Households with a long wall and little floor in front of it need one piece of furniture for tableware, linen and media equipment. People walk close past it, so nothing may swing out into the room. We want a floor-standing sideboard with sliding doors, drawers for things kept out of sight, and an open compartment with a shelf for things in daily use.

It is a premium product, bought to last for decades and seen up close. It stands in heated rooms that are dry in winter and humid in summer, often on uneven floors and in homes with small children. People will lift it by its top to move it.

We are a furniture works with a small steel shop, and will make 200 a year in batches. Our router takes work up to 1 m long. Longer pieces can only be moulded, sawn and drilled.

| Need | Target or limit |
|---|---|
| Overall size, with handles | at most 2,000 long, 550 deep, 1,000 high (mm) |
| Mass, empty | at most 115 kg |
| Open compartment | at least 700 x 550 mm |
| Load on top | 50 kg |
| Shelf | 25 kg, lasting sag at most 1 mm |
| Drawers | at least 120 litres and 60 kg in all |
| Opening a full drawer | at most 60 N, at least 280 mm of travel |
| Moving a door | at most 10 N |
| Door left part-way | stays put on a floor 20 mm per metre out of level |
| Force on a door's handle | 200 N along, outward or down |
| Doors in use | cannot be lifted off |
| Stability, not fixed to the wall | stands with all drawers open and full, and a 20 kg child hanging back from one |

# The design

**Where the doors go**

A sliding door needs somewhere to park. Two overlapping doors across a 2,000 mm front would each be about 1,000 mm wide, and only half the sideboard could be reached at a time. The rear door could have no standing handle either, as the front one must pass it. I choose three bays instead: an open one in the middle and drawers at each end, with a door over each end bay. Both doors share one track and roll toward the middle. The price is that an open door covers half of the centre bay.

This fixes the length. Two 425 mm doors with 6 mm between them take 856 mm. The centre opening is 790 mm and each partition 40 mm, 870 mm in all, so a parked door stands 7 mm clear of the end bay. With two 390 mm bays and 40 mm posts the case is 1,730 mm long, and the top 1,800 mm. The top overhangs the case front by 45 mm, and doors and track fit under it. Only the handles stand out further, which makes 540 mm in depth.

**A case that can swell**

I use teak, which moves about 0.7% across the grain over a year indoors. Beech would move about twice that. Solid 25 mm sides, partitions and back would still fight the rails, and would weigh more: 1.85 m² of panel, 15 mm thicker, adds 18 kg and breaks the mass limit. So the case is a glued frame of posts and rails, with 9.8 mm panels floating in 10 mm grooves.

The long rails are 1,650 mm, too long for the router. They are moulded, cut to length, and joined with 10 x 40 dowels that need only drilling. The short end rails get routed tenons.

The top has the same length problem. Its 30 mm slab is only sawn and drilled, and the rounded edges are on separate 60 mm lippings, mitred at the front corners. The 450 mm slab moves about 3 mm. It is glued along the front, and eight wooden buttons let it slide toward the back. Its ends butt unglued against the end lippings, so at the back edge a step of up to about 3 mm comes and goes with the seasons.

The shelf is 25 mm thick and 426 mm deep. Under 250 N over 790 mm it sags 5WL³/384EI = 0.24 mm, or about 0.5 mm once creep has doubled it. At 18 mm it would end near 1.3 mm.

**Drawers, and the child who hangs on them**

Each end bay takes three drawers, 194 mm high and 430 mm deep. Their bottoms are 6 mm plywood, which doesn't shrink and can be glued in all round. A finger slot in the front leaves the door's path clear.

Full-extension steel slides would be easy to pull, but all six drawers can be open at once. Six full drawers weigh 80 kg. The case without drawers and doors, about 77 kg, has its centre some 0.25 m behind the front floor pads and gives 190 Nm. Drawers 430 mm out would take back about 145 Nm, and the 45 Nm left won't hold a child.

So they run on waxed teak and stop at 280 mm. That leaves about 165 Nm, against about 105 Nm from a 20 kg child hanging 0.53 m ahead of the pads. It works only because the plinth has feet 45 mm in front of the case. On the post pads alone, 60 mm further back, about 70 Nm would remain.

A full drawer weighs 130 N. Pulled at the slot, 85 mm up, and 280 mm out, it presses with 200 N on the front edge of the divider or rail below. Its back end, 150 mm inside, presses with 70 N up against the runner or strip above. At a friction of 0.2 that is 54 N of pull. A drawer 390 mm deep would have only 110 mm left inside and take 72 N, so the two drawer targets set the depth of the case. A wooden turn button on the drawer's back meets a block at 280 mm; laid flat, it lets the drawer out.

**Doors on two rods**

The doors are welded frames of 34.9 x 15.9 x 1.6 mm steel tube with a 0.91 mm sheet behind. They stay flat where a thin wooden door might twist. Each weighs about 4.9 kg: frame 2.4, sheet 1.6, bars 0.5, running gear and handle 0.4.

Sliding in a waxed groove at 0.2 would take 10 N, the whole allowance. I use grooved acetal wheels on a steel rod, turning dry on 11.85 mm spacers. With a 30 mm tread and a friction of 0.25, the hand force is 48 x 0.25 x 12/30 = 4.8 N. Ball bearings would roll easier, but the door would then wander on a sloping floor.

The upper rod carries the door. The lower wheels sit 0.4 mm above their rod and guide it. That second rod is also needed for strength. With 200 N down on the handle, which lies 57 mm outside the wheels, the inner wheel carries about 265 N. Midway between brackets 378 mm apart, the 7.94 mm upper rod alone would see about 500 MPa. After 0.4 mm of sag the lower wheels land and share the load, which leaves about 270 MPa against 355 for the S355 rod.

Brackets are laser-cut and bent from 2.66 mm sheet and welded to the rods. The plain ones end under the rod, so the wheels pass over them. The stops curl round a rubber buffer that meets the hanger, not the wheel, so the door doesn't climb. Steel is powder-coated after welding; wheels and buffers go in after the oven. Bolts, nuts, washers, wood screws, dowels and felt pads are bought.

**Putting it together**

The lower frame is glued up round its floors. Uprights, centre panels and stiles stand on it, and the upper frame closes them in. The end frames follow, with the outer back panels and dividers trapped between. Runners go sideways into their housings once the case has set, then the strips, plinth, top and shelf. Drawers come next and tracks after them. Last, each door is stood on blocks, and its wheels are rolled along the rods into their hangers and bolted.

**Check against the brief**

Size is met at 1,800 x 540 x 900 mm. Mass isn't shown yet, as 107 kg is an estimate. The open compartment is met at 790 x 628 mm, though the shelf divides its height. The top is met: 500 N at the middle of the slab's 790 mm span bends it about 0.4 mm. The shelf is met at about 0.5 mm. Drawer capacity is met at 150 litres, with 10 kg in each of six.

Drawer force is 54 N by calculation and is to be tested. It depends on the wax, and could double if that is let wear off, far past the 60 N. So lasting slip strips wherever the drawers bear, front edges of dividers and rail included, or a rewaxing interval that the buyer accepts, must be settled before release. Drawer travel is 280 mm as drawn, with nothing left for tolerance, so the catch blocks must be made 2 mm shorter. The last 40 mm of depth, which it needs, cost no stability but add some 5 kg. At about 107 kg the first one must be weighed, as a batch of teak 9% denser than reckoned would pass 115. Each batch must be weighed before it is cut, and denser boards kept out.

Door force is met at about 5 N. A door stays put up to roughly 60 mm per metre, even at a friction of 0.15. The handle load is to be tested: from about 115 N downward the far wheel starts to lift, and at 200 N the rods sag about 4 mm. The pulls along and outward must still be worked out, down to the handle's welds and the bracket screws.

Lifting off is met at the ends of travel, where a door rises 2.5 mm. Part-way, with nothing over its hangers, a tilted door can rise about 4.6 mm at one side's wheels before its top corner meets the rod, 5.2 mm above. The grooves are 5 mm deep, so the upper wheel is barely held, and the lower one, which starts 0.4 mm up, comes free. So a 6 mm teak strip, glued under the top, stops the hangers after 3 mm of rise along the whole travel. The lower wheels then reach about 3.4 mm, and 1.6 mm of groove still holds the rod. Whether that is enough for a door lifted and pulled at once is to be tested.

Stability is to be tested; the estimate leaves about 60 Nm in hand. That is on a flat floor. The six felt pads can't be adjusted, so on an uneven one it may rock; levelling feet aren't in the model yet and must be added. The upper rear rail also has pilot holes for two wall straps, packed loose. Lifting by the top's back edge puts about 175 N on each rear button and, by leverage, about 440 N on its screw. The 40 mm screw bites 23 mm into the slab, and in teak that should hold well over 1,000 N.

Nothing latches the doors. One that is slammed bounces back a little, and must be pushed home before a drawer is pulled. That stays open: the parked door needs a catch.

design.py (build123d, millimetres) builds the pieces and their assembly, and ends with product, the parts list, where each made piece names the folder of its shop programs. Its other words: bodies: what moves as one, the first standing still; joins: how the copies of a body hold; joints: a tree, each at 0 in the pose drawn; stops: copies that meet at the end of a range; couples: gears, screws, belts and cables; order: each copy with the way it comes from, and how far; show: about six seconds of the product at work; carries: the load of its use; yearly: how many are made in a year; spec: the ratings, loads, sizes and flows of such a product. Part 1 of 2:

FILE: design.py
"""Teak sideboard: an open bay with a shelf, and three drawers behind each of two rolling steel doors."""

from build123d import *


LENGTH, DEPTH, HEIGHT = 1800, 540, 900  # DEPTH: taken over the handles
SIDES = (-1, 1)  # left, right

# Top: a solid slab. Its rounded front and ends are mitred lippings, as a slab this long can't be edged on the router
TOP_D, TOP_T, TOP_R, LIPPING = 510, 30, 12, 60
OVERHANG = 45  # of top and plinth, in front of the case
MITRE_DOWELS = (28, 46)  # from the outer edge
TOP_DOWEL_IN, TOP_DOWELS = 48, (-120, 120)  # from the top's end, and along an end rail
BUTTON_W, BUTTON_T, BUTTON_TAIL, BUTTON_REACH = 30, 17, 20, 25
BUTTON_LIP, BUTTON_HEEL, BUTTON_DRAW = 9, 6, 1
BUTTON_Y = (-125, 125)  # along a cross rail
KEEPER_L, KEEPER_W, KEEPER_T = 1600, 24, 6  # its underside lies 3 above the doors' hangers

# Case: its front face is y = 0
CASE_W, CASE_D, CASE_H = 1730, 455, HEIGHT - TOP_T
POST_W, POST_D, RAIL_T, EASE = 40, 55, 32, 4
FLOOR_Z, LINTEL_Z = 174, 802  # bottom and top of the openings
UPPER, LOWER = (LINTEL_Z, CASE_H), (74, FLOOR_Z)  # heights of the rails
PARTITION_LOWER = (106, FLOOR_Z)
OPENING = 395  # half the width of the centre bay
BAY_IN, BAY_OUT = OPENING + POST_W, CASE_W / 2 - POST_W
BAY_W, BAY_X = BAY_OUT - BAY_IN, (BAY_OUT + BAY_IN) / 2
POST_X, STILE_X = BAY_OUT + POST_W / 2, OPENING + POST_W / 2
POST_SPAN, RAIL_SPAN = CASE_D - 2 * POST_D, CASE_D - 2 * RAIL_T
MUNTIN_W, MUNTIN_T = 36, 22
FLOOR_T, FLOOR_LEDGE = 16, 20
SHELF_Z, SHELF_T, SHELF_D, SHELF_PLAY = 483, 25, 426, 1
CLEAT_W, CLEAT_H, CLEAT_END = 17, 18, 15
CLEAT_SCREWS = (28, CASE_D - 35)  # into stile and upright
PEG_D, PEG_L, PEG_IN, PEG_PLAY = 6, 25, 11, 1  # a dowel in each cleat keeps the shelf in
STRAP_Z, STRAP_BITE = 840, 24  # screws of the two anti-tip wall straps, which are packed loose
PAD_D, PAD_T = 25, 3  # felt pads under the posts and the front feet

# Joints
GROOVE, GROOVE_D, SLOT_D = 10, 10, 8  # width of grooves and mortises; depth for panels, and for floors and buttons
BACK_LINE, PARTITION_LINE = 14, 10  # middle of the groove from the back, and from the centre bay's side
FIT, GLUE_FIT, END_PLAY, SWELL = 0.2, 0.1, 0.5, 1.5  # SWELL: room at each edge, across the grain
TENON_L, SHOULDER = 24, 18
DOWEL_D, DOWEL_L, DOWEL_DEPTH = 10, 40, 21  # fluted, so that glue and air get out
FRONT_DOWELS = {UPPER: (818, 852), LOWER: (94, 144)}
REAR_DOWELS = {UPPER: (828, 854), LOWER: (94, 144)}
PARTITION_DOWELS = {UPPER: 840, LOWER: 136}
DOWEL_PAIR, STILE_DOWEL_Y = (-8, 8), 14
SCREW_D, SMALL_SCREW_D, PILOT, CLEARANCE = 4, 3, 0.7, 0.5  # PILOT: as a share of the screw
PLINTH_SCREW, RETURN_SCREW, CLEAT_SCREW, BUTTON_SCREW = 70, 55, 40, 40  # lengths
STRIP_SCREW, BRACKET_SCREW, TURN_SCREW = 35, 30, 30

# Plinth: the front feet are glued on, as a board this long can't be relieved on the router
PLINTH_T, PLINTH_Z, PLINTH_R, RELIEF_Z = 22, 98, 6, 19
PLINTH_L, RETURN_L = CASE_W + 2 * PLINTH_T, CASE_D + OVERHANG
FOOT_L, FOOT_TOP, COVE_L, COVE_R = 155, 170, 18, 30  # FOOT_TOP: short of a feather edge
PACKER_T, PACKER_H = OVERHANG - PLINTH_T, 40
PLINTH_SCREWS, PLINTH_SCREW_Z, RETURN_SCREW_Z = (-720, -240, 240, 720), 86, 50

# Drawers
DIVIDER_T, DIVIDER_D = 20, RAIL_T
DRAWER_PITCH = (LINTEL_Z - FLOOR_Z + DIVIDER_T) / 3
DRAWER_Z = [FLOOR_Z + k * DRAWER_PITCH for k in range(3)]
DIVIDER_Z = [z - DIVIDER_T / 2 for z in DRAWER_Z[1:]]
SIDE_PLAY, TOP_PLAY = 1.5, 2
DRAWER_W, DRAWER_H, DRAWER_D = BAY_W - SIDE_PLAY, DRAWER_PITCH - DIVIDER_T - TOP_PLAY, 430
DRAWER_OUT = 280  # over a third of its length stays on the runners
LOCK = 6  # lip, slot and tongue of the corner joints, and the depth of the groove for the bottom
FRONT_T, SIDE_T, BACK_T = 3 * LOCK, 2 * LOCK, 15
BACK_Y, BACK_Z, BOTTOM_Z, BOTTOM_T = DRAWER_D - LOCK - BACK_T, 7, 12, 6
BOTTOM_W = DRAWER_W - 2 * (SIDE_T - LOCK)  # over the tongues
GRIP_W, GRIP_H, GRIP_Z = 110, 30, 85  # a low grip, so that the pull doesn't tip the drawer
TURN_W, TURN_T, TURN_TIP, TURN_HEEL, TURN_PIVOT = 20, 19, 42, 50, 30  # TURN_PIVOT: under the back's edge
CATCH_L, CATCH_D = 100, BACK_Y - TURN_T - RAIL_T - DRAWER_OUT
GUIDE_W, GUIDE_H, LEDGE_W = 10, 12, 15
HOUSING_H, HOUSING_D, HOUSING_R = DIVIDER_T + 2 * GUIDE_H, POST_D - DIVIDER_D, 5
STRIP_H, STRIP_SCREWS = 30, (-120, 120)
STOP_L, STOP_W, STOP_T = 80, RAIL_T - FRONT_T, 5

# Tracks
ROD_D, ROD_L, ROD_CHAMFER = 7.938, 1720, 1  # bright drawn rod, 5/16 inch
ROD_Y = -30
UPPER_ROD, LOWER_ROD = 816, 106.5
STEEL_T, BEND_R = 2.66, 4  # stock sheet
BRACKET_W, BRACKET_HOLE_D = 35, 5
BRACKET_TOP, BRACKET_HOLE_Z, BRACKET_NOSE = 22, 12, 1  # from the rod's axis
CURL_R, CURL_ANGLE = 4.1, 238  # the curl of a stop ends on the rod
BUFFER_D, BUFFER_L, BUFFER_OUT = 8, 30, 4  # rubber cord in the curl
CURL_Y = ROD_Y - ROD_D / 2 - CURL_R  # its middle lies just ahead of the rod

# Doors
DOOR_W, DOOR_H, DOOR_X, DOOR_GAP = 425, 655, 630, 6  # DOOR_GAP: between the doors when both are rolled in
TUBE_W, TUBE_T, BAR, WALL, TUBE_R = 34.925, 15.875, 12.7, 1.6, 2  # stock tube, 1 3/8 x 5/8 and 1/2 inch
SHEET_T, SHEET_LAP, VENT_D = 0.91, 10, 3
PANE_W, PANE_H = DOOR_W - 2 * TUBE_W, DOOR_H - 2 * TUBE_W
HANDLE_D, HANDLE_SPAN, HANDLE_OUT, HANDLE_R = ROD_D, 110, 30, 12
HEAD_ROOM = 2.5  # between the door and the upper brackets: less than the wheels' grooves are deep
WHEEL_SPAN, WHEEL_D = 275, 40
WHEEL_W, WHEEL_BORE, TREAD_D, TREAD_R, EDGE = 13.4, 12, 30, 4.3, 0.4
HANGER_W, HANGER_T, HANGER_GAP = 32, 1.9, 14  # thickness and gap
HANGER_BOW, FORK_LEG = 26, 23  # from the axle
SHORT_LEG = 12  # from the axle, behind the wheel
AXLE_D, AXLE_L, AXLE_HOLE, WASHER_T = 6, 30, 6.6, 1.6  # ISO 7380 M6, ISO 7089 M6
AXLE_SET = 3  # each way, in the slots of the lower forks
NUT_S, NUT_H, FLANGE_D, FLANGE_T = 10, 6, 14.2, 1.1  # DIN 6923 M6
SPACER_D, SPACER_BORE = WHEEL_BORE - 0.15, 6.2
CHEEK_Y = HANGER_GAP / 2 + HANGER_T
DOOR_TOP = UPPER_ROD - ROD_D / 2 - STEEL_T - HEAD_ROOM
DOOR_Y, DOOR_Z = ROD_Y - CHEEK_Y - TUBE_R, DOOR_TOP - DOOR_H / 2  # the hangers stand on the flat of the tube
UPPER_AXLE = UPPER_ROD + (ROD_D + TREAD_D) / 2
LOWER_AXLE = DOOR_TOP - DOOR_H - HANGER_BOW  # set 0.4 clear of its rod: the lower wheels guide
HANGER_LEG = UPPER_AXLE - DOOR_TOP
TRAVEL = DOOR_X - DOOR_W / 2 - DOOR_GAP / 2
STOP_REACH = (WHEEL_SPAN + HANGER_W + BRACKET_W) / 2 + BUFFER_OUT
STOP_X, BRACKET_X = (DOOR_X + STOP_REACH, DOOR_X - TRAVEL - STOP_REACH), 419

X, Y, Z = Vector(1, 0, 0), Vector(0, 1, 0), Vector(0, 0, 1)
CUT = Mode.SUBTRACT
ON_END = (Align.CENTER, Align.CENTER, Align.MIN)


# Features


def about(middle, width):
    return middle - width / 2, middle + width / 2


def strip(us, vs, mode=Mode.ADD):
    """A rectangle of a sketch, between two pairs of limits."""
    with Locations((min(us), min(vs))):
        return Rectangle(max(us) - min(us), max(vs) - min(vs), align=Align.MIN, mode=mode)


def block(xs, ys, zs, mode=Mode.ADD):
    """A block between three pairs of limits."""
    with Locations((min(xs), min(ys), min(zs))):
        Box(max(xs) - min(xs), max(ys) - min(ys), max(zs) - min(zs), align=Align.MIN, mode=mode)


def hole(at, way, d, depth):
    with Locations(Plane(at, z_dir=way)):
        Cylinder(d / 2, depth, align=ON_END, mode=CUT)


def dowel_hole(at, way):
    hole(at, way, DOWEL_D + GLUE_FIT, DOWEL_DEPTH)


def pilot_hole(at, way, bite, screw=SCREW_D):
    hole(at, way, PILOT * screw, bite + 1)


def screw_hole(at, way, depth, screw=SCREW_D, d=None):
    """A countersunk clearance hole."""
    with Locations(Plane(at, z_dir=-way)):
        CounterSinkHole((d or screw + CLEARANCE) / 2, screw, depth, counter_sink_angle=90)


def mortise(start, end, way, depth, width=GROOVE):
    """A round-ended slot, full width from start to end."""
    start, end = Vector(start), Vector(end)
    with BuildSketch(Plane((start + end) / 2, x_dir=end - start, z_dir=way)) as slot:
        SlotCenterToCenter((end - start).length, width)
    extrude(slot.sketch, depth, mode=CUT)


def mitre(x, inward):
    """Cuts the end at x to 45 degrees; the tip lies at y = 0."""
    split(bisect_by=Plane((x, 0, 0), z_dir=(inward, -1, 0)))


def board(width, thickness, height):
    with BuildPart() as part:
        Box(width, thickness, height, align=ON_END)
    return part.part


# Top: its front and ends are fixed to the case; the slab swells toward the back, on its buttons

SLAB = (LENGTH - 2 * LIPPING, TOP_D - LIPPING)
SLAB_Y = LIPPING - OVERHANG + SLAB[1] / 2
BUTTON_X = (BAY_IN + BUTTON_REACH, BAY_OUT - BUTTON_REACH)


def lipping(start, end, mitres):
    """Lies along x, its rounded edge at y = 0."""
    with BuildSketch(Plane.YZ.offset(start)) as section:
        strip((0, LIPPING), (0, TOP_T))
        fillet(section.vertices().group_by(Axis.X)[0], TOP_R)
    extrude(section.sketch, end - start)
    for x, inward in mitres:
        mitre(x, inward)
        for y in MITRE_DOWELS:
            dowel_hole((x + inward * y, y, TOP_T / 2), (inward, -1, 0))


def make_top_edge():
    with BuildPart() as part:
        lipping(*about(0, LENGTH), [(s * LENGTH / 2, -s) for s in SIDES])
    return part.part


def make_right_top_end():
    """Its grain runs with that of the end rail, which it is dowelled to."""
    with BuildPart() as part:
        lipping(0, TOP_D, [(0, 1)])
        for y in TOP_DOWELS:
            dowel_hole((OVERHANG + CASE_D / 2 + y, TOP_DOWEL_IN, 0), Z)
    return part.part


def make_left_top_end():
    return mirror(make_right_top_end(), Plane.YZ)


def make_top_panel():
    """The slab: glued along its front edge only; its ends lie on the end rails."""
    with BuildPart() as part:
        Box(*SLAB, TOP_T, align=ON_END)
        for s in SIDES:
            for x in BUTTON_X:
                for y in BUTTON_Y:
                    pilot_hole((s * x, CASE_D / 2 + y - SLAB_Y, 0), Z, BUTTON_SCREW - BUTTON_T)
    return part.part


def make_keeper_strip():
    """Glued under the top's front edge, over the hangers, so that a door can't be lifted off its rods."""
    return board(KEEPER_L, KEEPER_W, KEEPER_T)


def make_button():
    """Only its heel touches the top, so that the screw, at the origin, draws its lip up against the slot of a cross rail."""
    with BuildPart() as part:
        with BuildSketch(Plane.XZ):
            strip((-BUTTON_TAIL, BUTTON_HEEL - BUTTON_TAIL), (-BUTTON_T, 0))
            strip((-BUTTON_TAIL, BUTTON_REACH - END_PLAY), (-BUTTON_T, -BUTTON_DRAW))
            strip((0, BUTTON_REACH + SLOT_D - END_PLAY), (-BUTTON_T, BUTTON_LIP - BUTTON_T))
        extrude(amount=BUTTON_W / 2, both=True)
        screw_hole((0, 0, -BUTTON_T), Z, BUTTON_T)
    return part.part


# Posts and stiles: the outer face is y = 0, the drawers are at -x, and z is the height in the case

PANEL_Z = (FLOOR_Z - GROOVE_D, LINTEL_Z + GROOVE_D)
RAIL_TENONS = {level: (level[0] + SHOULDER, level[1] - SHOULDER) for level in (UPPER, LOWER)}


def runner_housings():
    with BuildSketch(Plane.XZ.offset(-POST_D)) as housings:
        with Locations(*[(-POST_W / 2, z) for z in DIVIDER_Z]):
            RectangleRounded(2 * GUIDE_W, HOUSING_H, HOUSING_R)
    extrude(housings.sketch, HOUSING_D, mode=CUT)


def divider_housings():
    for z in DIVIDER_Z:
        block((-POST_W / 2, GUIDE_W - POST_W / 2), (0, POST_D), about(z, DIVIDER_T + GLUE_FIT), CUT)


def post(front):
    with BuildPart() as part:
        block(about(0, POST_W), (0, POST_D), (PAD_T, CASE_H))
        mortise(*[(0, POST_D, z) for z in PANEL_Z], -Y, GROOVE_D)
        for level, tenon in RAIL_TENONS.items():
            mortise(*[(0, POST_D, z) for z in tenon], -Y, TENON_L + 1)
            for z in (FRONT_DOWELS if front else REAR_DOWELS)[level]:
                dowel_hole((-POST_W / 2, RAIL_T / 2, z), X)
        runner_housings()
        if front:
            divider_housings()
        else:
            mortise(*[(-POST_W / 2, BACK_LINE, z) for z in PANEL_Z], X, GROOVE_D)
        screw_hole((-POST_W / 2, POST_D / 2, RETURN_SCREW_Z), X, POST_W)
    return part.part


def make_right_front_post():
    return post(front=True)


def make_left_front_post():
    return mirror(post(front=True), Plane.YZ)


def make_left_rear_post():
    return post(front=False)


def make_right_rear_post():
    return mirror(post(front=False), Plane.YZ)


def partition_groove():
    strip(about(POST_W / 2 - PARTITION_LINE, GROOVE), (POST_D - GROOVE_D, POST_D), CUT)


def back_grooves(width):
    for s in SIDES:
        strip((s * (width / 2 - GROOVE_D), s * width / 2), about(BACK_LINE, GROOVE), CUT)


def stub_tenons(width):
    """They sit in the grooves of the rear rails."""
    for zs in ((PANEL_Z[0] + END_PLAY, FLOOR_Z), (LINTEL_Z, PANEL_Z[1] - END_PLAY)):
        block(about(0, width - 2 * GROOVE_D), about(BACK_LINE, GROOVE - GLUE_FIT), zs)


def make_left_stile():
    with BuildPart() as part:
        with BuildSketch(Plane.XY.offset(FLOOR_Z)) as section:
            strip(about(0, POST_W), (0, POST_D))
            fillet(section.vertices().group_by(Axis.X)[-1].sort_by(Axis.Y)[0], EASE)
            partition_groove()
        extrude(amount=LINTEL_Z - FLOOR_Z)
        runner_housings()
        divider_housings()
        for x in DOWEL_PAIR:
            dowel_hole((x, STILE_DOWEL_Y, FLOOR_Z), Z)
            dowel_hole((x, STILE_DOWEL_Y, LINTEL_Z), -Z)
        pilot_hole((POST_W / 2, CLEAT_SCREWS[0], SHELF_Z - CLEAT_H / 2), -X, CLEAT_SCREW - CLEAT_W)
    return part.part


def make_right_stile():
    return mirror(make_left_stile(), Plane.YZ)


def make_right_upright():
    with BuildPart() as part:
        with BuildSketch(Plane.XY.offset(FLOOR_Z)):
            strip(about(0, POST_W), (0, POST_D))
            partition_groove()
            back_grooves(POST_W)
        extrude(amount=LINTEL_Z - FLOOR_Z)
        stub_tenons(POST_W)
        runner_housings()
        pilot_hole((POST_W / 2, CASE_D - CLEAT_SCREWS[1], SHELF_Z - CLEAT_H / 2), -X, CLEAT_SCREW - CLEAT_W)
    return part.part


def make_left_upright():
    return mirror(make_right_upright(), Plane.YZ)


def make_centre_upright():
    with BuildPart() as part:
        with BuildSketch(Plane.XY.offset(FLOOR_Z)):
            strip(about(0, MUNTIN_W), about(BACK_LINE, MUNTIN_T))
            back_grooves(MUNTIN_W)
        extrude(amount=LINTEL_Z - FLOOR_Z)
        stub_tenons(MUNTIN_W)
    return part.part


# Rails: z is the height in the case

FLOOR_SLOT = (FLOOR_Z - FLOOR_T, FLOOR_Z - FLOOR_T + GROOVE)
BUTTON_SLOT = (CASE_H - BUTTON_T + BUTTON_LIP - GROOVE, CASE_H - BUTTON_T + BUTTON_LIP)
OPEN_EDGE = {UPPER: LINTEL_Z, LOWER: FLOOR_Z}  # the edge toward the opening
PANEL_GROOVE = {UPPER: (LINTEL_Z, PANEL_Z[1]), LOWER: (PANEL_Z[0], FLOOR_Z)}
ROD_Z = {UPPER: UPPER_ROD, LOWER: LOWER_ROD}


def long_rail(level, front):
    """Lies along x, its outer face at y = 0. Its dowelled ends are."""
    into = Z if level == UPPER else -Z
    with BuildPart() as part:
        with BuildSketch(Plane.YZ) as section:
            strip((0, RAIL_T), level)
            if front:
                fillet(section.vertices().sort_by_distance((0, OPEN_EDGE[level]))[0], EASE)
            else:
                strip(about(BACK_LINE, GROOVE), PANEL_GROOVE[level], CUT)
            if level == LOWER:
                strip((RAIL_T - SLOT_D, RAIL_T), FLOOR_SLOT, CUT)
        extrude(amount=BAY_OUT, both=True)
        for s in SIDES:
            for z in (FRONT_DOWELS if front else REAR_DOWELS)[level]:
                dowel_hole((s * BAY_OUT, RAIL_T / 2, z), -s * X)
            for x in DOWEL_PAIR:
                dowel_hole((s * STILE_X + x, RAIL_T, PARTITION_DOWELS[level]), -Y)
                if front:
                    dowel_hole((s * STILE_X + x, STILE_DOWEL_Y, OPEN_EDGE[level]), into)
            if front:
                for x in (*STOP_X, BRACKET_X):
                    pilot_hole((s * x, 0, ROD_Z[level] + BRACKET_HOLE_Z), Y, BRACKET_SCREW - STEEL_T)
            elif level == UPPER:
                pilot_hole((s * BAY_X, 0, STRAP_Z), Y, STRAP_BITE)
        if front and level == LOWER:
            for x in PLINTH_SCREWS:
                screw_hole((x, RAIL_T, PLINTH_SCREW_Z), -Y, RAIL_T)
    return part.part


def make_upper_front_rail():
    return long_rail(UPPER, front=True)


def make_lower_front_rail():
    return long_rail(LOWER, front=True)


def make_upper_rear_rail():
    return long_rail(UPPER, front=False)


def make_lower_rear_rail():
    return long_rail(LOWER, front=False)


def cross_rail(level, partition):
    """Lies along y, with the drawers at -x."""
    length = RAIL_SPAN if partition else POST_SPAN
    line = POST_W / 2 - PARTITION_LINE if partition else 0
    sill = partition and level == LOWER
    with BuildPart() as part:
        with BuildSketch(Plane.XZ):
            strip(about(0, POST_W), PARTITION_LOWER if sill else level)
            if sill:
                strip((POST_W / 2 - FLOOR_LEDGE, POST_W / 2), (FLOOR_Z - FLOOR_T, FLOOR_Z), CUT)
            else:
                strip(about(line, GROOVE), PANEL_GROOVE[level], CUT)
            if level == UPPER:
                strip((-POST_W / 2, SLOT_D - POST_W / 2), BUTTON_SLOT, CUT)
        extrude(amount=length / 2, both=True)
        if partition:
            for s in SIDES:
                for x in DOWEL_PAIR:
                    dowel_hole((x, s * length / 2, PARTITION_DOWELS[level]), -s * Y)
        else:
            block(about(0, GROOVE - GLUE_FIT), about(0, length + 2 * TENON_L), RAIL_TENONS[level])
        if level == UPPER:
            for y in STRIP_SCREWS:
                pilot_hole((-POST_W / 2, y, LINTEL_Z + STRIP_H / 2), X, STRIP_SCREW - LEDGE_W)
        if level == UPPER and not partition:
            for y in TOP_DOWELS:
                dowel_hole((LENGTH / 2 - TOP_DOWEL_IN - POST_X, y, CASE_H), -Z)
    return part.part


def make_upper_end_rail():
    return cross_rail(UPPER, partition=False)


def make_lower_end_rail():
    return cross_rail(LOWER, partition=False)


def make_upper_partition_rail():
    return cross_rail(UPPER, partition=True)


def make_lower_partition_rail():
    return cross_rail(LOWER, partition=True)


# Panels, floors and shelf. These and the top's slab are edge-glued strips, each drawn and sawn as one board


def panel(span, foot=PANEL_Z[0]):
    """The grain is upright; it floats in its grooves."""
    return board(span + 2 * (GROOVE_D - SWELL), GROOVE - FIT, PANEL_Z[1] - END_PLAY - foot)


def make_end_panel():
    return panel(POST_SPAN)


def make_partition_panel():
    return panel(POST_SPAN, foot=FLOOR_Z)


def make_centre_back_panel():
    return panel(OPENING - MUNTIN_W / 2)


def make_outer_back_panel():
    return panel(BAY_W)


TONGUE_L = SLOT_D - END_PLAY
CENTRE_FLOOR = (2 * (OPENING + FLOOR_LEDGE - END_PLAY), RAIL_SPAN - 2 * SWELL)  # grain along x; glued in front only
SIDE_FLOOR = (BAY_W - 2 * SWELL, RAIL_SPAN - FIT)  # grain along y, under the lowest drawer


def floor(width, depth):
    with BuildPart() as part:
        with BuildSketch(Plane.YZ):
            strip(about(0, depth), (0, FLOOR_T))
            strip(about(0, depth + 2 * TONGUE_L), (0, GROOVE - FIT))
        extrude(amount=width / 2, both=True)
    return part.part

def make_centre_floor():
    return floor(*CENTRE_FLOOR)


def make_side_floor():
    return floor(*SIDE_FLOOR)


SHELF_W = 2 * (OPENING - SHELF_PLAY)
CLEAT_Y, CLEAT_SPAN = sum(CLEAT_SCREWS) / 2, CLEAT_SCREWS[1] - CLEAT_SCREWS[0]


def make_shelf():
    with BuildPart() as part:
        block(about(0, SHELF_W), (0, SHELF_D), (0, SHELF_T))
        fillet(part.edges().filter_by(Axis.X).group_by(Axis.Y)[0], EASE)
        for s in SIDES:
            hole((s * (OPENING - CLEAT_W / 2), CLEAT_Y - SHELF_PLAY, 0), Z, PEG_D + PEG_PLAY, PEG_L - PEG_IN + 1)
    return part.part

def batten(width, length, height, screws):
    """Lies along y, and is screwed to a face at x = 0."""
    with BuildPart() as part:
        block((-width, 0), about(0, length), about(0, height))
        for y in screws:
            screw_hole((-width, y, 0), X, width)
    return part.part


def make_cleat():
    with BuildPart() as part:
        add(batten(CLEAT_W, CLEAT_SPAN + 2 * CLEAT_END, CLEAT_H, about(0, CLEAT_SPAN)))
        hole((-CLEAT_W / 2, 0, CLEAT_H / 2), -Z, PEG_D + GLUE_FIT, PEG_IN + 1)
    return part.part


# Plinth: each board lies along x, its outer face at y = 0

RETURN_SCREWS = (OVERHANG + POST_D / 2, RETURN_L - POST_D / 2)


def plinth_board(start, end, bottom):
    with BuildSketch(Plane.YZ.offset(start)) as section:
        strip((0, PLINTH_T), (bottom, PLINTH_Z))
        fillet(section.vertices().sort_by_distance((0, PLINTH_Z))[0], PLINTH_R)
    extrude(section.sketch, end - start)
    mitre(start, 1)


def relief():
    """The coved opening between two feet."""
    with BuildSketch(Plane.XZ) as opening:
        with BuildLine():
            rise = RadiusArc((FOOT_L, PAD_T), (FOOT_L + COVE_L, RELIEF_Z), COVE_R)
            fall = RadiusArc((RETURN_L - FOOT_L - COVE_L, RELIEF_Z), (RETURN_L - FOOT_L, PAD_T), COVE_R)
            Line(rise @ 1, fall @ 0)
            Line(fall @ 1, rise @ 0)
        make_face()
    extrude(opening.sketch, PLINTH_T, dir=Y, mode=CUT)


def make_plinth_front():
    with BuildPart() as part:
        plinth_board(-PLINTH_L / 2, PLINTH_L / 2, RELIEF_Z)
        mitre(PLINTH_L / 2, -1)
        for x in PLINTH_SCREWS:
            pilot_hole((x, PLINTH_T, PLINTH_SCREW_Z), -Y, PLINTH_SCREW - RAIL_T - PACKER_T)
    return part.part


def make_plinth_packer():
    """Sets the plinth out under the lower track"""
    with BuildPart() as part:
        block(about(0, CASE_W), (0, PACKER_T), (PLINTH_Z - PACKER_H, PLINTH_Z))
        for x in PLINTH_SCREWS:
            hole((x, 0, PLINTH_SCREW_Z), Y, SCREW_D + CLEARANCE, PACKER_T)
    return part.part


def make_right_return():
    with BuildPart() as part:
        plinth_board(0, RETURN_L, PAD_T)
        relief()
        for x in RETURN_SCREWS:
            pilot_hole((x, PLINTH_T, RETURN_SCREW_Z), -Y, RETURN_SCREW - POST_W)
    return part.part


def make_left_return():
    return mirror(make_right_return(), Plane.YZ)


def make_left_foot():
    with BuildPart() as part:
        block((0, FOOT_TOP), (0, PLINTH_T), (PAD_T, RELIEF_Z))
        mitre(0, 1)
        relief()
    return part.part


def make_right_foot():
    return mirror(make_left_foot(), Plane.YZ)


# Drawer frames


def make_divider():
    """Its whole section is housed in post and stile, as an open drawer bears on its front edge."""
    with BuildPart() as part:
        block(about(0, BAY_W + 2 * GUIDE_W - FIT), (0, DIVIDER_D), about(0, DIVIDER_T))
    return part.part


def make_runner():
    """A side guide, housed in the posts, with a ledge that carries one drawer and keeps down the next."""
    with BuildPart() as part:
        with BuildSketch(Plane.XZ) as section:
            strip((0, GUIDE_W), about(0, HOUSING_H - GLUE_FIT))
            chamfer(section.vertices().group_by(Axis.X)[-1], HOUSING_R)
            strip((-LEDGE_W, 0), about(0, DIVIDER_T))
        extrude(amount=POST_SPAN / 2 + HOUSING_D - END_PLAY / 2, both=True)
    return part.part


def make_side_guide():
    return board(GUIDE_W, POST_SPAN - END_PLAY, GUIDE_H)


def make_anti_tilt_strip():
    return batten(LEDGE_W, RAIL_SPAN - END_PLAY, STRIP_H, STRIP_SCREWS)


def make_drawer_stop():
    return board(STOP_L, STOP_W, STOP_T)


def make_catch_block():
    """Glued behind the divider or rail above a drawer, where the turn button meets it."""
    return board(CATCH_L, CATCH_D, DIVIDER_T)


# Drawers, with lock joints at the corners: the face is y = 0, the running edge z = 0

BOTTOM_SLOT = (BOTTOM_Z, BOTTOM_Z + BOTTOM_T + FIT)
INSIDE_W = DRAWER_W - 2 * SIDE_T
DADOS = ((2 * LOCK, FRONT_T), (DRAWER_D - 2 * LOCK, DRAWER_D - LOCK))
TURN_Z = DRAWER_H - TURN_PIVOT
GRIP = [(x, 0, GRIP_Z) for x in about(0, GRIP_W - GRIP_H)]


def make_drawer_front():
    with BuildPart() as part:
        with BuildSketch():
            strip(about(0, DRAWER_W), (0, LOCK))
            strip(about(0, INSIDE_W), (0, FRONT_T))
            strip(about(0, BOTTOM_W - FIT), (FRONT_T - LOCK + GLUE_FIT, FRONT_T))
        extrude(amount=DRAWER_H)
        block(about(0, DRAWER_W), (FRONT_T - LOCK, FRONT_T), BOTTOM_SLOT, CUT)
        mortise(*GRIP, Y, FRONT_T, GRIP_H)
    return part.part


def make_drawer_side():
    """Its inner face is x = 0; it is the same from both ends."""
    with BuildPart() as part:
        block((0, SIDE_T), (LOCK, DRAWER_D), (0, DRAWER_H))
        block((0, SIDE_T - LOCK), (LOCK, DRAWER_D), BOTTOM_SLOT, CUT)
        for ys in DADOS:
            block((0, SIDE_T - LOCK), ys, (0, DRAWER_H), CUT)
    return part.part


def make_drawer_back():
    """Its inner face is y = 0; it passes over the drawer stop."""
    with BuildPart() as part:
        with BuildSketch(Plane.XY.offset(BACK_Z)):
            strip(about(0, INSIDE_W), (0, BACK_T))
            strip(about(0, BOTTOM_W - FIT), (BACK_T - LOCK + GLUE_FIT, BACK_T))
        extrude(amount=DRAWER_H - BACK_Z)
        block(about(0, DRAWER_W), (0, LOCK), BOTTOM_SLOT, CUT)
        pilot_hole((0, 0, TURN_Z), Y, TURN_SCREW - TURN_T, SMALL_SCREW_D)
    return part.part


def make_drawer_bottom():
    """Teak-faced plywood, which doesn't shrink; it is glued into all four grooves."""
    return board(BOTTOM_W - END_PLAY, BACK_Y - FRONT_T + 2 * LOCK - END_PLAY, BOTTOM_T)


def make_turn_button():
    """Upright, it meets the catch block; turned flat, it lets the drawer out. Its screw is drawn up until it turns stiffly."""
    # Its heel outweighs its tip, so that it hangs upright when the teak has shrunk and the screw is slack
    with BuildPart() as part:
        block(about(0, TURN_W), (-TURN_T, 0), (-TURN_HEEL, TURN_TIP))
        screw_hole((0, -TURN_T, 0), Y, TURN_T, SMALL_SCREW_D)
    return part.part


# Tracks: the origin of a bracket lies on the case, level with the rod's axis

LEG_Z = -(ROD_D + STEEL_T) / 2  # middle of the leg that lies under the rod


def make_track_rod():
    with BuildPart() as part:
        Cylinder(ROD_D / 2, ROD_L, rotation=(0, 90, 0))
        chamfer(part.edges().filter_by(GeomType.CIRCLE), ROD_CHAMFER)
    return part.part


def bracket(wrapped):
    with BuildPart() as part:
        with BuildSketch(Plane.YZ):
            with BuildLine():
                tip = (CURL_Y if wrapped else ROD_Y - BRACKET_NOSE, LEG_Z)
                FilletPolyline((-STEEL_T / 2, BRACKET_TOP), (-STEEL_T / 2, LEG_Z), tip, radius=BEND_R + STEEL_T / 2)
                if wrapped:
                    JernArc(tip, (-1, 0), CURL_R + STEEL_T / 2, -CURL_ANGLE)
            trace(line_width=STEEL_T)
        extrude(amount=BRACKET_W / 2, both=True)
        screw_hole((0, -STEEL_T, BRACKET_HOLE_Z), Y, STEEL_T, d=BRACKET_HOLE_D)
    return part.part


def make_stop_bracket():
    """Its curl stands in the path of a hanger's long leg, which meets it squarely; the wheel never reaches it."""
    return bracket(wrapped=True)


def make_buffer():
    """Glued into the curl of a stop, in front of the rod"""
    with BuildPart() as part:
        Cylinder(BUFFER_D / 2, BUFFER_L, rotation=(0, 90, 0))
    return part.part


def make_track_bracket():
    """Its leg ends under the rod, where a 2 mm fillet on its end face lies clear of wheels and door."""
    return bracket(wrapped=False)


# Doors

CROSS_BAR_L = (PANE_W - BAR) / 2


def tube(length, width, thickness, mitred=False):
    """Lies along x, its outer edge at y = 0; the door's back, with a vent, is z = 0."""
    with BuildPart() as part:
        with BuildSketch(Plane.YZ):
            with Locations((width / 2, thickness / 2)):
                RectangleRounded(width, thickness, TUBE_R)
                RectangleRounded(width - 2 * WALL, thickness - 2 * WALL, TUBE_R - WALL, mode=CUT)
        extrude(amount=length / 2, both=True)
        if mitred:
            for s in SIDES:
                mitre(s * length / 2, -s)
        hole((0, width / 2, 0), Z, VENT_D, WALL)
    return part.part


def make_door_stile():
    return tube(DOOR_H, TUBE_W, TUBE_T, mitred=True)


def make_door_rail():
    return tube(DOOR_W, TUBE_W, TUBE_T, mitred=True)


def make_upright_bar():
    return tube(PANE_H, BAR, BAR)


def make_cross_bar():
    return tube(CROSS_BAR_L, BAR, BAR)


SHEET = (PANE_W + 2 * SHEET_LAP, PANE_H + 2 * SHEET_LAP)


def make_door_sheet():
    return board(*SHEET, SHEET_T)


def make_handle():
    ends = about(0, HANDLE_SPAN)
    with BuildPart() as part:
        with BuildLine(Plane.YZ) as path:
            FilletPolyline((0, ends[0]), (HANDLE_OUT, ends[0]), (HANDLE_OUT, ends[1]), (0, ends[1]), radius=HANDLE_R)
        with BuildSketch(Plane((0, 0, ends[0]), z_dir=Y)):
            Circle(HANDLE_D / 2)
        sweep(path=path.line)
    return part.part


def fork(leg, setting):
    """Goes round the wheel, with the axle along y."""
    # Its short leg is left 0.4 open at the axle to let the spacer in; it stands here as the nut closes it
    y, bow = CHEEK_Y - HANGER_T / 2, HANGER_BOW - HANGER_T / 2
    with BuildPart() as part:
        with BuildSketch(Plane.YZ):
            with BuildLine():
                FilletPolyline((-y, -leg), (-y, bow), (y, bow), (y, -SHORT_LEG), radius=1.5 * HANGER_T)
            trace(line_width=HANGER_T)
        extrude(amount=HANGER_W / 2, both=True)
        with BuildSketch(Plane.XZ):
            SlotOverall(AXLE_HOLE + 2 * setting, AXLE_HOLE, rotation=90) if setting else Circle(AXLE_HOLE / 2)
        extrude(amount=CHEEK_Y, both=True, mode=CUT)
    return part.part


def make_hanger():
    """Its long leg stands on the door, sets the door's height, and is fillet-welded on both faces."""
    return fork(HANGER_LEG, 0)


def make_lower_fork():
    """Hangs under the door by its bow; its slots set the wheel to the lower rod."""
    return fork(FORK_LEG, AXLE_SET)


def make_wheel():
    """It runs dry on its spacer: that friction keeps the door where it is left."""
    with BuildPart() as part:
        with BuildSketch(Plane.XZ) as section:
            strip((WHEEL_BORE / 2, WHEEL_D / 2), about(0, WHEEL_W))
            chamfer(section.vertices().group_by(Axis.X)[-1], EDGE)
            with Locations((TREAD_D / 2 + WHEEL_W / 2, 0)):
                SlotOverall(WHEEL_W, 2 * TREAD_R, mode=CUT)
        revolve()
    return part.part


def make_spacer():
    """The wheel's journal, clamped between the legs of its hanger; its chamfers lead it in."""
    with BuildPart() as part:
        Cylinder(SPACER_D / 2, HANGER_GAP)
        chamfer(part.edges().filter_by(GeomType.CIRCLE), EDGE)
        Hole(SPACER_BORE / 2)
    return part.part


# Bought parts


def make_washer():
    with BuildPart() as part:
        Cylinder(6, WASHER_T, align=ON_END)
        Hole(3.2)
    return part.part


def make_dowel(d=DOWEL_D, length=DOWEL_L):
    """Its flutes are left off"""
    with BuildPart() as part:
        Cylinder(d / 2, length)
        chamfer(part.edges().filter_by(GeomType.CIRCLE), 0.15 * d)
    return part.part


def make_wood_screw(length, d=SCREW_D):
    with BuildPart() as part:
        with BuildSketch(Plane.XZ):
            Polygon((0, 0), (0, -length), (0.15, -length), (d / 2, 1.2 * d - length), (d / 2, -d / 2), (d, 0), align=None)
        revolve()
        for turn in (0, 90):
            Box(d, d / 5, d / 2, rotation=(0, 0, turn), mode=CUT)
    return part.part


def make_axle_bolt():
    with BuildPart() as part:
        with BuildSketch(Plane.XZ):
            with BuildLine():
                Polyline((2.3, 3.3), (0, 3.3), (0, -AXLE_L), (AXLE_D / 2, -AXLE_L), (AXLE_D / 2, 0), (5.25, 0), (5.25, 0.5))
                RadiusArc((5.25, 0.5), (2.3, 3.3), -5.6)
            make_face()
        revolve()
        with BuildSketch(Plane.XY.offset(3.3)):
            RegularPolygon(2, 6, major_radius=False)
        extrude(amount=-2.1, mode=CUT)
    return part.part


def make_lock_nut():
    """The teeth under its flange are left off"""
    with BuildPart() as part:
        with BuildSketch():
            RegularPolygon(NUT_S / 2, 6, major_radius=False)
        extrude(amount=NUT_H)
        Cylinder(FLANGE_D / 2, FLANGE_T, align=ON_END)
        Hole(AXLE_D / 2)
    return part.part


def make_floor_pad():
    with BuildPart() as part:
        Cylinder(PAD_D / 2, PAD_T, align=ON_END)
    return part.part


# Places

HAND = {-1: "Left", 1: "Right"}
REAR = Pos(0, CASE_D) * Rot(Z=180)
TOP = Pos(0, -OVERHANG, CASE_H)
FRAMES = [(s, x, facing) for s in SIDES for x, facing in ((s * POST_X, s), (s * STILE_X, -s))]  # ends and partitions
ENDS, PARTITIONS = [[Pos(x, CASE_D / 2) * Rot(Z=90 - 90 * facing) for _, x, facing in FRAMES[k::2]] for k in (0, 1)]
BAY_SIDES = [place * Pos(-POST_W / 2, 0) for pair in zip(ENDS, PARTITIONS) for place in pair]  # the drawers are at -x
CLEATS = [Pos(s * OPENING, CLEAT_Y, SHELF_Z - CLEAT_H / 2) * Rot(Z=90 - 90 * s) for s in SIDES]
STRIPS = [side * Pos(0, 0, LINTEL_Z + STRIP_H / 2) for side in BAY_SIDES]
BUTTONS = [side * Pos(-BUTTON_REACH, y, CASE_H) for side in BAY_SIDES for y in BUTTON_Y]
DRAWERS = [Pos(s * BAY_X, 0, z) for s in SIDES for z in DRAWER_Z]
DOORS = [Pos(s * DOOR_X, DOOR_Y + TUBE_T, DOOR_Z) * Rot(X=90) for s in SIDES]  # z looks out of the door
AXLES = [Pos(s * (DOOR_X + k * WHEEL_SPAN / 2), ROD_Y, z) for s in SIDES for z in (LOWER_AXLE, UPPER_AXLE) for k in (1, -1)]
HUBS = [axle * Rot(X=90) for axle in AXLES]
STOPS = [Pos(s * x, 0, z) for z in (LOWER_ROD, UPPER_ROD) for s in SIDES for x in STOP_X]
BUFFERS = [Pos(s * (x + k * (BUFFER_OUT + (BRACKET_W - BUFFER_L) / 2)), CURL_Y, z - ROD_D / 2 + CURL_R)
           for z in (LOWER_ROD, UPPER_ROD) for s in SIDES for x, k in zip(STOP_X, (-1, 1))]
BRACKETS = [Pos(s * BRACKET_X, 0, z) for z in (LOWER_ROD, UPPER_ROD) for s in SIDES]
PADS = [Pos(s * x, y) for s in SIDES for x, y in (((PLINTH_L - PAD_D) / 2, PAD_D / 2 - OVERHANG), (POST_X, POST_D / 2), (POST_X, CASE_D - POST_D / 2))]


def pointing(at, way):
    """The place of a screw or dowel that goes in along way."""
    return Plane(at, z_dir=-Vector(way)).location


def dowels():
    """Each dowel: the piece that it is set in, the piece that goes over it, and its place."""
    for level, name in ((UPPER, "Upper"), (LOWER, "Lower")):
        for k, s in enumerate(SIDES, 1):
            for face, y, inner, heights in (("front", RAIL_T / 2, RAIL_T, FRONT_DOWELS), ("rear", CASE_D - RAIL_T / 2, CASE_D - RAIL_T, REAR_DOWELS)):
                rail = f"{name} {face} rail-1"
                for z in heights[level]:
                    yield rail, f"{HAND[s]} {face} post-1", pointing((s * BAY_OUT, y, z), X)
                for x in DOWEL_PAIR:
                    yield f"{name} partition rail-{k}", rail, pointing((s * STILE_X + x, inner, PARTITION_DOWELS[level]), Y)
            for x in DOWEL_PAIR:
                yield f"{HAND[s]} stile-1", f"{name} front rail-1", pointing((s * STILE_X + x, STILE_DOWEL_Y, OPEN_EDGE[level]), Z)
    for k, s in enumerate(SIDES, 1):
        end = f"{HAND[s]} top end-1"
        for d in MITRE_DOWELS:
            yield "Top edge-1", end, TOP * pointing((s * (LENGTH / 2 - d), d, TOP_T / 2), (s, 1, 0))
        for y in TOP_DOWELS:
            yield f"Upper end rail-{k}", end, pointing((s * (LENGTH / 2 - TOP_DOWEL_IN), CASE_D / 2 + y, CASE_H), Z)


DOWELS = list(dowels())


def copies(piece, places):
    return [place * piece for place in places]


if __name__ == "__main__":
    assembly = Compound(children=[
        TOP * make_top_edge(),  # Top edge-1
        TOP * Pos(-LENGTH / 2, 0) * Rot(Z=-90) * make_left_top_end(),  # Left top end-1
        TOP * Pos(LENGTH / 2, 0) * Rot(Z=90) * make_right_top_end(),  # Right top end-1
        Pos(0, SLAB_Y, CASE_H) * make_top_panel(),  # Top panel-1
        Pos(0, TOP_R - OVERHANG + KEEPER_W / 2, CASE_H - KEEPER_T) * make_keeper_strip(),  # Keeper strip-1
        *copies(make_button(), BUTTONS),  # Button
        Pos(-POST_X, 0) * make_left_front_post(),  # Left front post-1
        Pos(POST_X, 0) * make_right_front_post(),  # Right front post-1
        Pos(-POST_X, 0) * REAR * make_left_rear_post(),  # Left rear post-1
        Pos(POST_X, 0) * REAR * make_right_rear_post(),  # Right rear post-1
        Pos(-STILE_X, 0) * make_left_stile(),  # Left stile-1
        Pos(STILE_X, 0) * make_right_stile(),  # Right stile-1

        Pos(-STILE_X, 0) * REAR * make_left_upright(),  # Left upright-1
        Pos(STILE_X, 0) * REAR * make_right_upright(),  # Right upright-1
        REAR * make_centre_upright(),  # Centre upright-1
        Pos() * make_upper_front_rail(),  # Upper front rail-1
        Pos() * make_lower_front_rail(),  # Lower front rail-1
        REAR * make_upper_rear_rail(),  # Upper rear rail-1
        REAR * make_lower_rear_rail(),  # Lower rear rail-1
        *copies(make_upper_end_rail(), ENDS),  # Upper end rail
        *copies(make_lower_end_rail(), ENDS),  # Lower end rail
        *copies(make_upper_partition_rail(), PARTITIONS),  # Upper partition rail
        *copies(make_lower_partition_rail(), PARTITIONS),  # Lower partition rail

        *copies(make_end_panel(), [end * Pos(0, 0, PANEL_Z[0]) * Rot(Z=90) for end in ENDS]),  # End panel
        *copies(make_partition_panel(), [p * Pos(POST_W / 2 - PARTITION_LINE, 0, FLOOR_Z) * Rot(Z=90) for p in PARTITIONS]),  # Partition panel
        *copies(make_centre_back_panel(), [Pos(s * (OPENING + MUNTIN_W / 2) / 2, CASE_D - BACK_LINE, PANEL_Z[0]) for s in SIDES]),  # Centre back panel
        *copies(make_outer_back_panel(), [Pos(s * BAY_X, CASE_D - BACK_LINE, PANEL_Z[0]) for s in SIDES]),  # Outer back panel
        Pos(0, CASE_D / 2 - SWELL, FLOOR_Z - FLOOR_T) * make_centre_floor(),  # Centre floor-1
        *copies(make_side_floor(), [Pos(s * BAY_X, CASE_D / 2, FLOOR_Z - FLOOR_T) for s in SIDES]),  # Side floor
        Pos(0, SHELF_PLAY, SHELF_Z) * make_shelf(),  # Shelf-1
        *copies(make_cleat(), CLEATS),  # Cleat
        Pos(0, -OVERHANG) * make_plinth_front(),  # Plinth front-1
        Pos(0, -PACKER_T) * make_plinth_packer(),  # Plinth packer-1
        Pos(-PLINTH_L / 2, -OVERHANG) * Rot(Z=-90) * make_left_return(),  # Left return-1
        Pos(PLINTH_L / 2, -OVERHANG) * Rot(Z=90) * make_right_return(),  # Right return-1
        Pos(-PLINTH_L / 2, -OVERHANG) * make_left_foot(),  # Left foot-1
        Pos(PLINTH_L / 2, -OVERHANG) * make_right_foot(),  # Right foot-1
        *copies(make_divider(), [Pos(s * BAY_X, 0, z) for s in SIDES for z in DIVIDER_Z]),  # Divider
        *copies(make_runner(), [side * Pos(0, 0, z) for side in BAY_SIDES for z in DIVIDER_Z]),  # Runner
        *copies(make_side_guide(), [side * Pos(GUIDE_W / 2, 0, FLOOR_Z) for side in BAY_SIDES]),  # Side guide
        *copies(make_anti_tilt_strip(), STRIPS),  # Anti-tilt strip
        *copies(make_drawer_stop(), [d * Pos(0, FRONT_T + STOP_W / 2) for d in DRAWERS]),  # Drawer stop
        *copies(make_catch_block(), [d * Pos(0, RAIL_T + CATCH_D / 2, DRAWER_H + TOP_PLAY) for d in DRAWERS]),  # Catch block
        *copies(make_drawer_front(), DRAWERS),  # Drawer front
        *copies(make_drawer_side(), [d * p for d in DRAWERS for p in (Pos(-INSIDE_W / 2, DRAWER_D + LOCK) * Rot(Z=180), Pos(INSIDE_W / 2, 0))]),  # Drawer side
        *copies(make_drawer_back(), [d * Pos(0, BACK_Y) for d in DRAWERS]),  # Drawer back
        *copies(make_drawer_bottom(), [d * Pos(0, (FRONT_T + BACK_Y) / 2, BOTTOM_Z) for d in DRAWERS]),  # Drawer bottom
        *copies(make_turn_button(), [d * Pos(0, BACK_Y, TURN_Z) for d in DRAWERS]),  # Turn button
        *copies(make_track_rod(), [Pos(0, ROD_Y, z) for z in (LOWER_ROD, UPPER_ROD)]),  # Track rod
        *copies(make_stop_bracket(), STOPS),  # Stop bracket
        *copies(make_buffer(), BUFFERS),  # Buffer
        *copies(make_track_bracket(), BRACKETS),  # Track bracket
        *copies(make_door_stile(), [d * Rot(Z=90 * k * s) * Pos(0, -DOOR_W / 2) for d, s in zip(DOORS, SIDES) for k in (1, -1)]),  # Door stile
        *copies(make_door_rail(), [d * Rot(Z=a) * Pos(0, -DOOR_H / 2) for d in DOORS for a in (0, 180)]),  # Door rail
        *copies(make_upright_bar(), [d * Rot(Z=90) * Pos(0, -BAR / 2) for d in DOORS]),  # Upright bar
        *copies(make_cross_bar(), [d * Pos(k * s * (CROSS_BAR_L + BAR) / 2, -BAR / 2) for d, s in zip(DOORS, SIDES) for k in (1, -1)]),  # Cross bar
        *copies(make_door_sheet(), [d * Pos(0, 0, -SHEET_T) for d in DOORS]),  # Door sheet
        *copies(make_handle(), [Pos(s * (DOOR_X - (DOOR_W - TUBE_W) / 2), DOOR_Y, DOOR_Z) * Rot(Z=180) for s in SIDES]),  # Handle
        *copies(make_hanger(), AXLES[2:4] + AXLES[6:]),  # Hanger
        *copies(make_lower_fork(), AXLES[:2] + AXLES[4:6]),  # Lower fork
        *copies(make_wheel(), HUBS),  # Wheel
        *copies(make_spacer(), HUBS),  # Spacer
        *copies(make_axle_bolt(), [hub * Pos(0, 0, CHEEK_Y + WASHER_T) for hub in HUBS]),  # Axle bolt
        *copies(make_washer(), [hub * Pos(0, 0, CHEEK_Y) for hub in HUBS]),  # Washer
        *copies(make_lock_nut(), [hub * Rot(X=180) * Pos(0, 0, CHEEK_Y) for hub in HUBS]),  # Lock nut
        *copies(make_dowel(), [place for _, _, place in DOWELS]),  # Dowel
        *copies(make_dowel(PEG_D, PEG_L), [c * Pos(-CLEAT_W / 2, 0, (CLEAT_H + PEG_L) / 2 - PEG_IN) for c in CLEATS]),  # Shelf peg
        *copies(make_wood_screw(PLINTH_SCREW), [pointing((x, RAIL_T, PLINTH_SCREW_Z), -Y) for x in PLINTH_SCREWS]),  # Plinth screw
        *copies(make_wood_screw(RETURN_SCREW), [pointing((s * BAY_OUT, y - OVERHANG, RETURN_SCREW_Z), s * X) for s in SIDES for y in RETURN_SCREWS]),  # Return screw
        *copies(make_wood_screw(CLEAT_SCREW), [c * pointing((-CLEAT_W, y, 0), X) for c in CLEATS for y in about(0, CLEAT_SPAN)]),  # Cleat screw
        *copies(make_wood_screw(STRIP_SCREW), [p * pointing((-LEDGE_W, y, 0), X) for p in STRIPS for y in STRIP_SCREWS]),  # Strip screw
        *copies(make_wood_screw(BUTTON_SCREW), [b * pointing((0, 0, -BUTTON_T), Z) for b in BUTTONS]),  # Button screw
        *copies(make_wood_screw(BRACKET_SCREW), [b * pointing((0, -STEEL_T, BRACKET_HOLE_Z), Y) for b in STOPS + BRACKETS]),  # Bracket screw
        *copies(make_wood_screw(TURN_SCREW, SMALL_SCREW_D), [d * pointing((0, BACK_Y - TURN_T, TURN_Z), Y) for d in DRAWERS]),  # Turn screw
        *copies(make_floor_pad(), PADS),  # Floor pad
    ])


# The product


def named(piece, *numbers):
    return [f"{piece}-{n}" for n in numbers]


def first(piece, count):
    return named(piece, *range(1, count + 1))


def made(names, material, finish):
    return {name: {"folder": name.lower().replace(" ", "_").replace("-", "_"), "material": material, "finish": finish} for name in names.split(", ")}


def join(copy, others, kind="glue"):
    return [[copy, other, kind] for other in others]


def put(what, way=None, travel=80):
    return {"put": what, "from": tuple(way), "travel": travel} if way else {"put": what}


def lead(what, *moves):
    """Brings copies in by several moves, given from their place outward."""
    return {"put": what, "path": [tuple(move) for move in moves]}


def pins(a, b):
    """The dowels between two copies."""
    return [f"Dowel-{n}" for n, (*pair, _) in enumerate(DOWELS, 1) if set(pair) == {a, b}]


joins, joints, stops, couples, order = [], [], [], [], []
bodies = {"case": ["Lower front rail-1"]}
LEVELS = ("Lower", "Upper")
DOOR_JOINT = {-1: "left door", 1: "right door"}

# The teak is degreased and glued with epoxy; the felt pads stick by their own adhesive
for n, (a, b, _) in enumerate(DOWELS, 1):
    joins += join(f"Dowel-{n}", [a, b])
joins += [[a, b, "glue"] for a, b in dict.fromkeys((a, b) for a, b, _ in DOWELS)]

for upright in ("Left", "Centre", "Right"):
    joins += join(f"{upright} upright-1", ["Lower rear rail-1", "Upper rear rail-1"])
for k, s in enumerate(SIDES, 1):
    for face in ("front", "rear"):
        corner = f"{HAND[s]} {face} post-1"
        joins += join(corner, [f"Lower end rail-{k}", f"Upper end rail-{k}", f"{HAND[s]} return-1", f"Floor pad-{3 * k - (face == 'front')}"])
        joins += join(corner, named("Runner", 4 * k - 3, 4 * k - 2))
    for partition in (f"{HAND[s]} stile-1", f"{HAND[s]} upright-1"):
        joins += join(partition, named("Runner", 4 * k - 1, 4 * k))
    for j in (0, 1):
        divider = f"Divider-{2 * k - 1 + j}"
        joins += join(divider, [f"{HAND[s]} front post-1", f"{HAND[s]} stile-1", f"Drawer stop-{3 * k - 1 + j}", f"Catch block-{3 * k - 2 + j}"])
        joins += join(f"Side guide-{2 * k - 1 + j}", [f"Lower {('end', 'partition')[j]} rail-{k}"])
        joins += join(f"Anti-tilt strip-{2 * k - 1 + j}", [f"Upper {('end', 'partition')[j]} rail-{k}"])
    # Panels and side floors rest unglued, but are shut in by their grooves
    for floating, groove in (("End panel", f"Lower end rail-{k}"), ("Partition panel", "Centre floor-1"), ("Centre back panel", "Lower rear rail-1"),
                             ("Outer back panel", "Lower rear rail-1")):
        joins += join(f"{floating}-{k}", [groove], "rests")
    joins += join(f"Side floor-{k}", ["Lower front rail-1", "Lower rear rail-1"], "rests")
    joins += join(f"Shelf peg-{k}", [f"Cleat-{k}"])
    joins += join(f"{HAND[s]} foot-1", ["Plinth front-1", f"{HAND[s]} return-1", f"Floor pad-{3 * k - 2}"])
    joins += join(f"{HAND[s]} return-1", ["Plinth front-1", "Plinth packer-1", f"Lower end rail-{k}", f"Floor pad-{3 * k - 2}"])
joins += join("Lower front rail-1", ["Centre floor-1", "Plinth packer-1", *named("Drawer stop", 1, 4)])
joins += join("Upper front rail-1", ["Top edge-1", "Top panel-1", *named("Catch block", 3, 6)]) + join("Top edge-1", ["Top panel-1", "Keeper strip-1"])
joins += join("Plinth front-1", ["Plinth packer-1"]) + join("Shelf-1", first("Cleat", 2), "rests")


def rail_frame(level, *floors):
    """Front and rear rail, with the partition rails between them."""
    rails = first(f"{level} partition rail", 2)
    rear, front = ([d for rail in rails for d in pins(rail, f"{level} {face} rail-1")] for face in ("rear", "front"))
    return [put([f"{level} rear rail-1"]), put(rear, -Y), put(rails, -Y), *floors, put(front, -Y), put([f"{level} front rail-1"], -Y)]


# The case is glued up in stages: the lower frame, what stands on it, the upper frame, and then each end frame
stile_pins = {level: [d for hand in HAND.values() for d in pins(f"{hand} stile-1", f"{level} front rail-1")] for level in LEVELS}
order += rail_frame("Lower", put(["Centre floor-1", *first("Side floor", 2)], -Y, 450)) + [
    put(["Centre upright-1"], Z, 700), put(first("Centre back panel", 2), Z, 700), put(["Left upright-1", "Right upright-1"], Z, 700),
    put(first("Partition panel", 2), Z, 700), put(stile_pins["Lower"], Z), put(["Left stile-1", "Right stile-1"], Z, 700), put(stile_pins["Upper"], Z),
    {"group": "upper frame", "steps": rail_frame("Upper")}, put(["@upper frame"], Z)]
for k, s in enumerate(SIDES, 1):
    end = [put([f"{HAND[s]} rear post-1"]), put([f"{level} end rail-{k}" for level in LEVELS], -Y), put([f"End panel-{k}"], -Y, 450),
           put([f"{HAND[s]} front post-1"], -Y)]
    rail_pins = [d for level in LEVELS for face in ("front", "rear") for d in pins(f"{level} {face} rail-1", f"{HAND[s]} {face} post-1")]
    order += [put([f"Outer back panel-{k}", *named("Divider", 2 * k - 1, 2 * k), *rail_pins], s * X, 450),
              {"group": f"end frame {k}", "steps": end}, put([f"@end frame {k}"], s * X)]

# The runners go sideways into their housings once the case has set
for k, (_, _, facing) in enumerate(FRAMES, 1):
    order += [lead([*named("Runner", 2 * k - 1, 2 * k), f"Side guide-{k}"], -facing * 60 * X, 70 * Z, -500 * Y)]
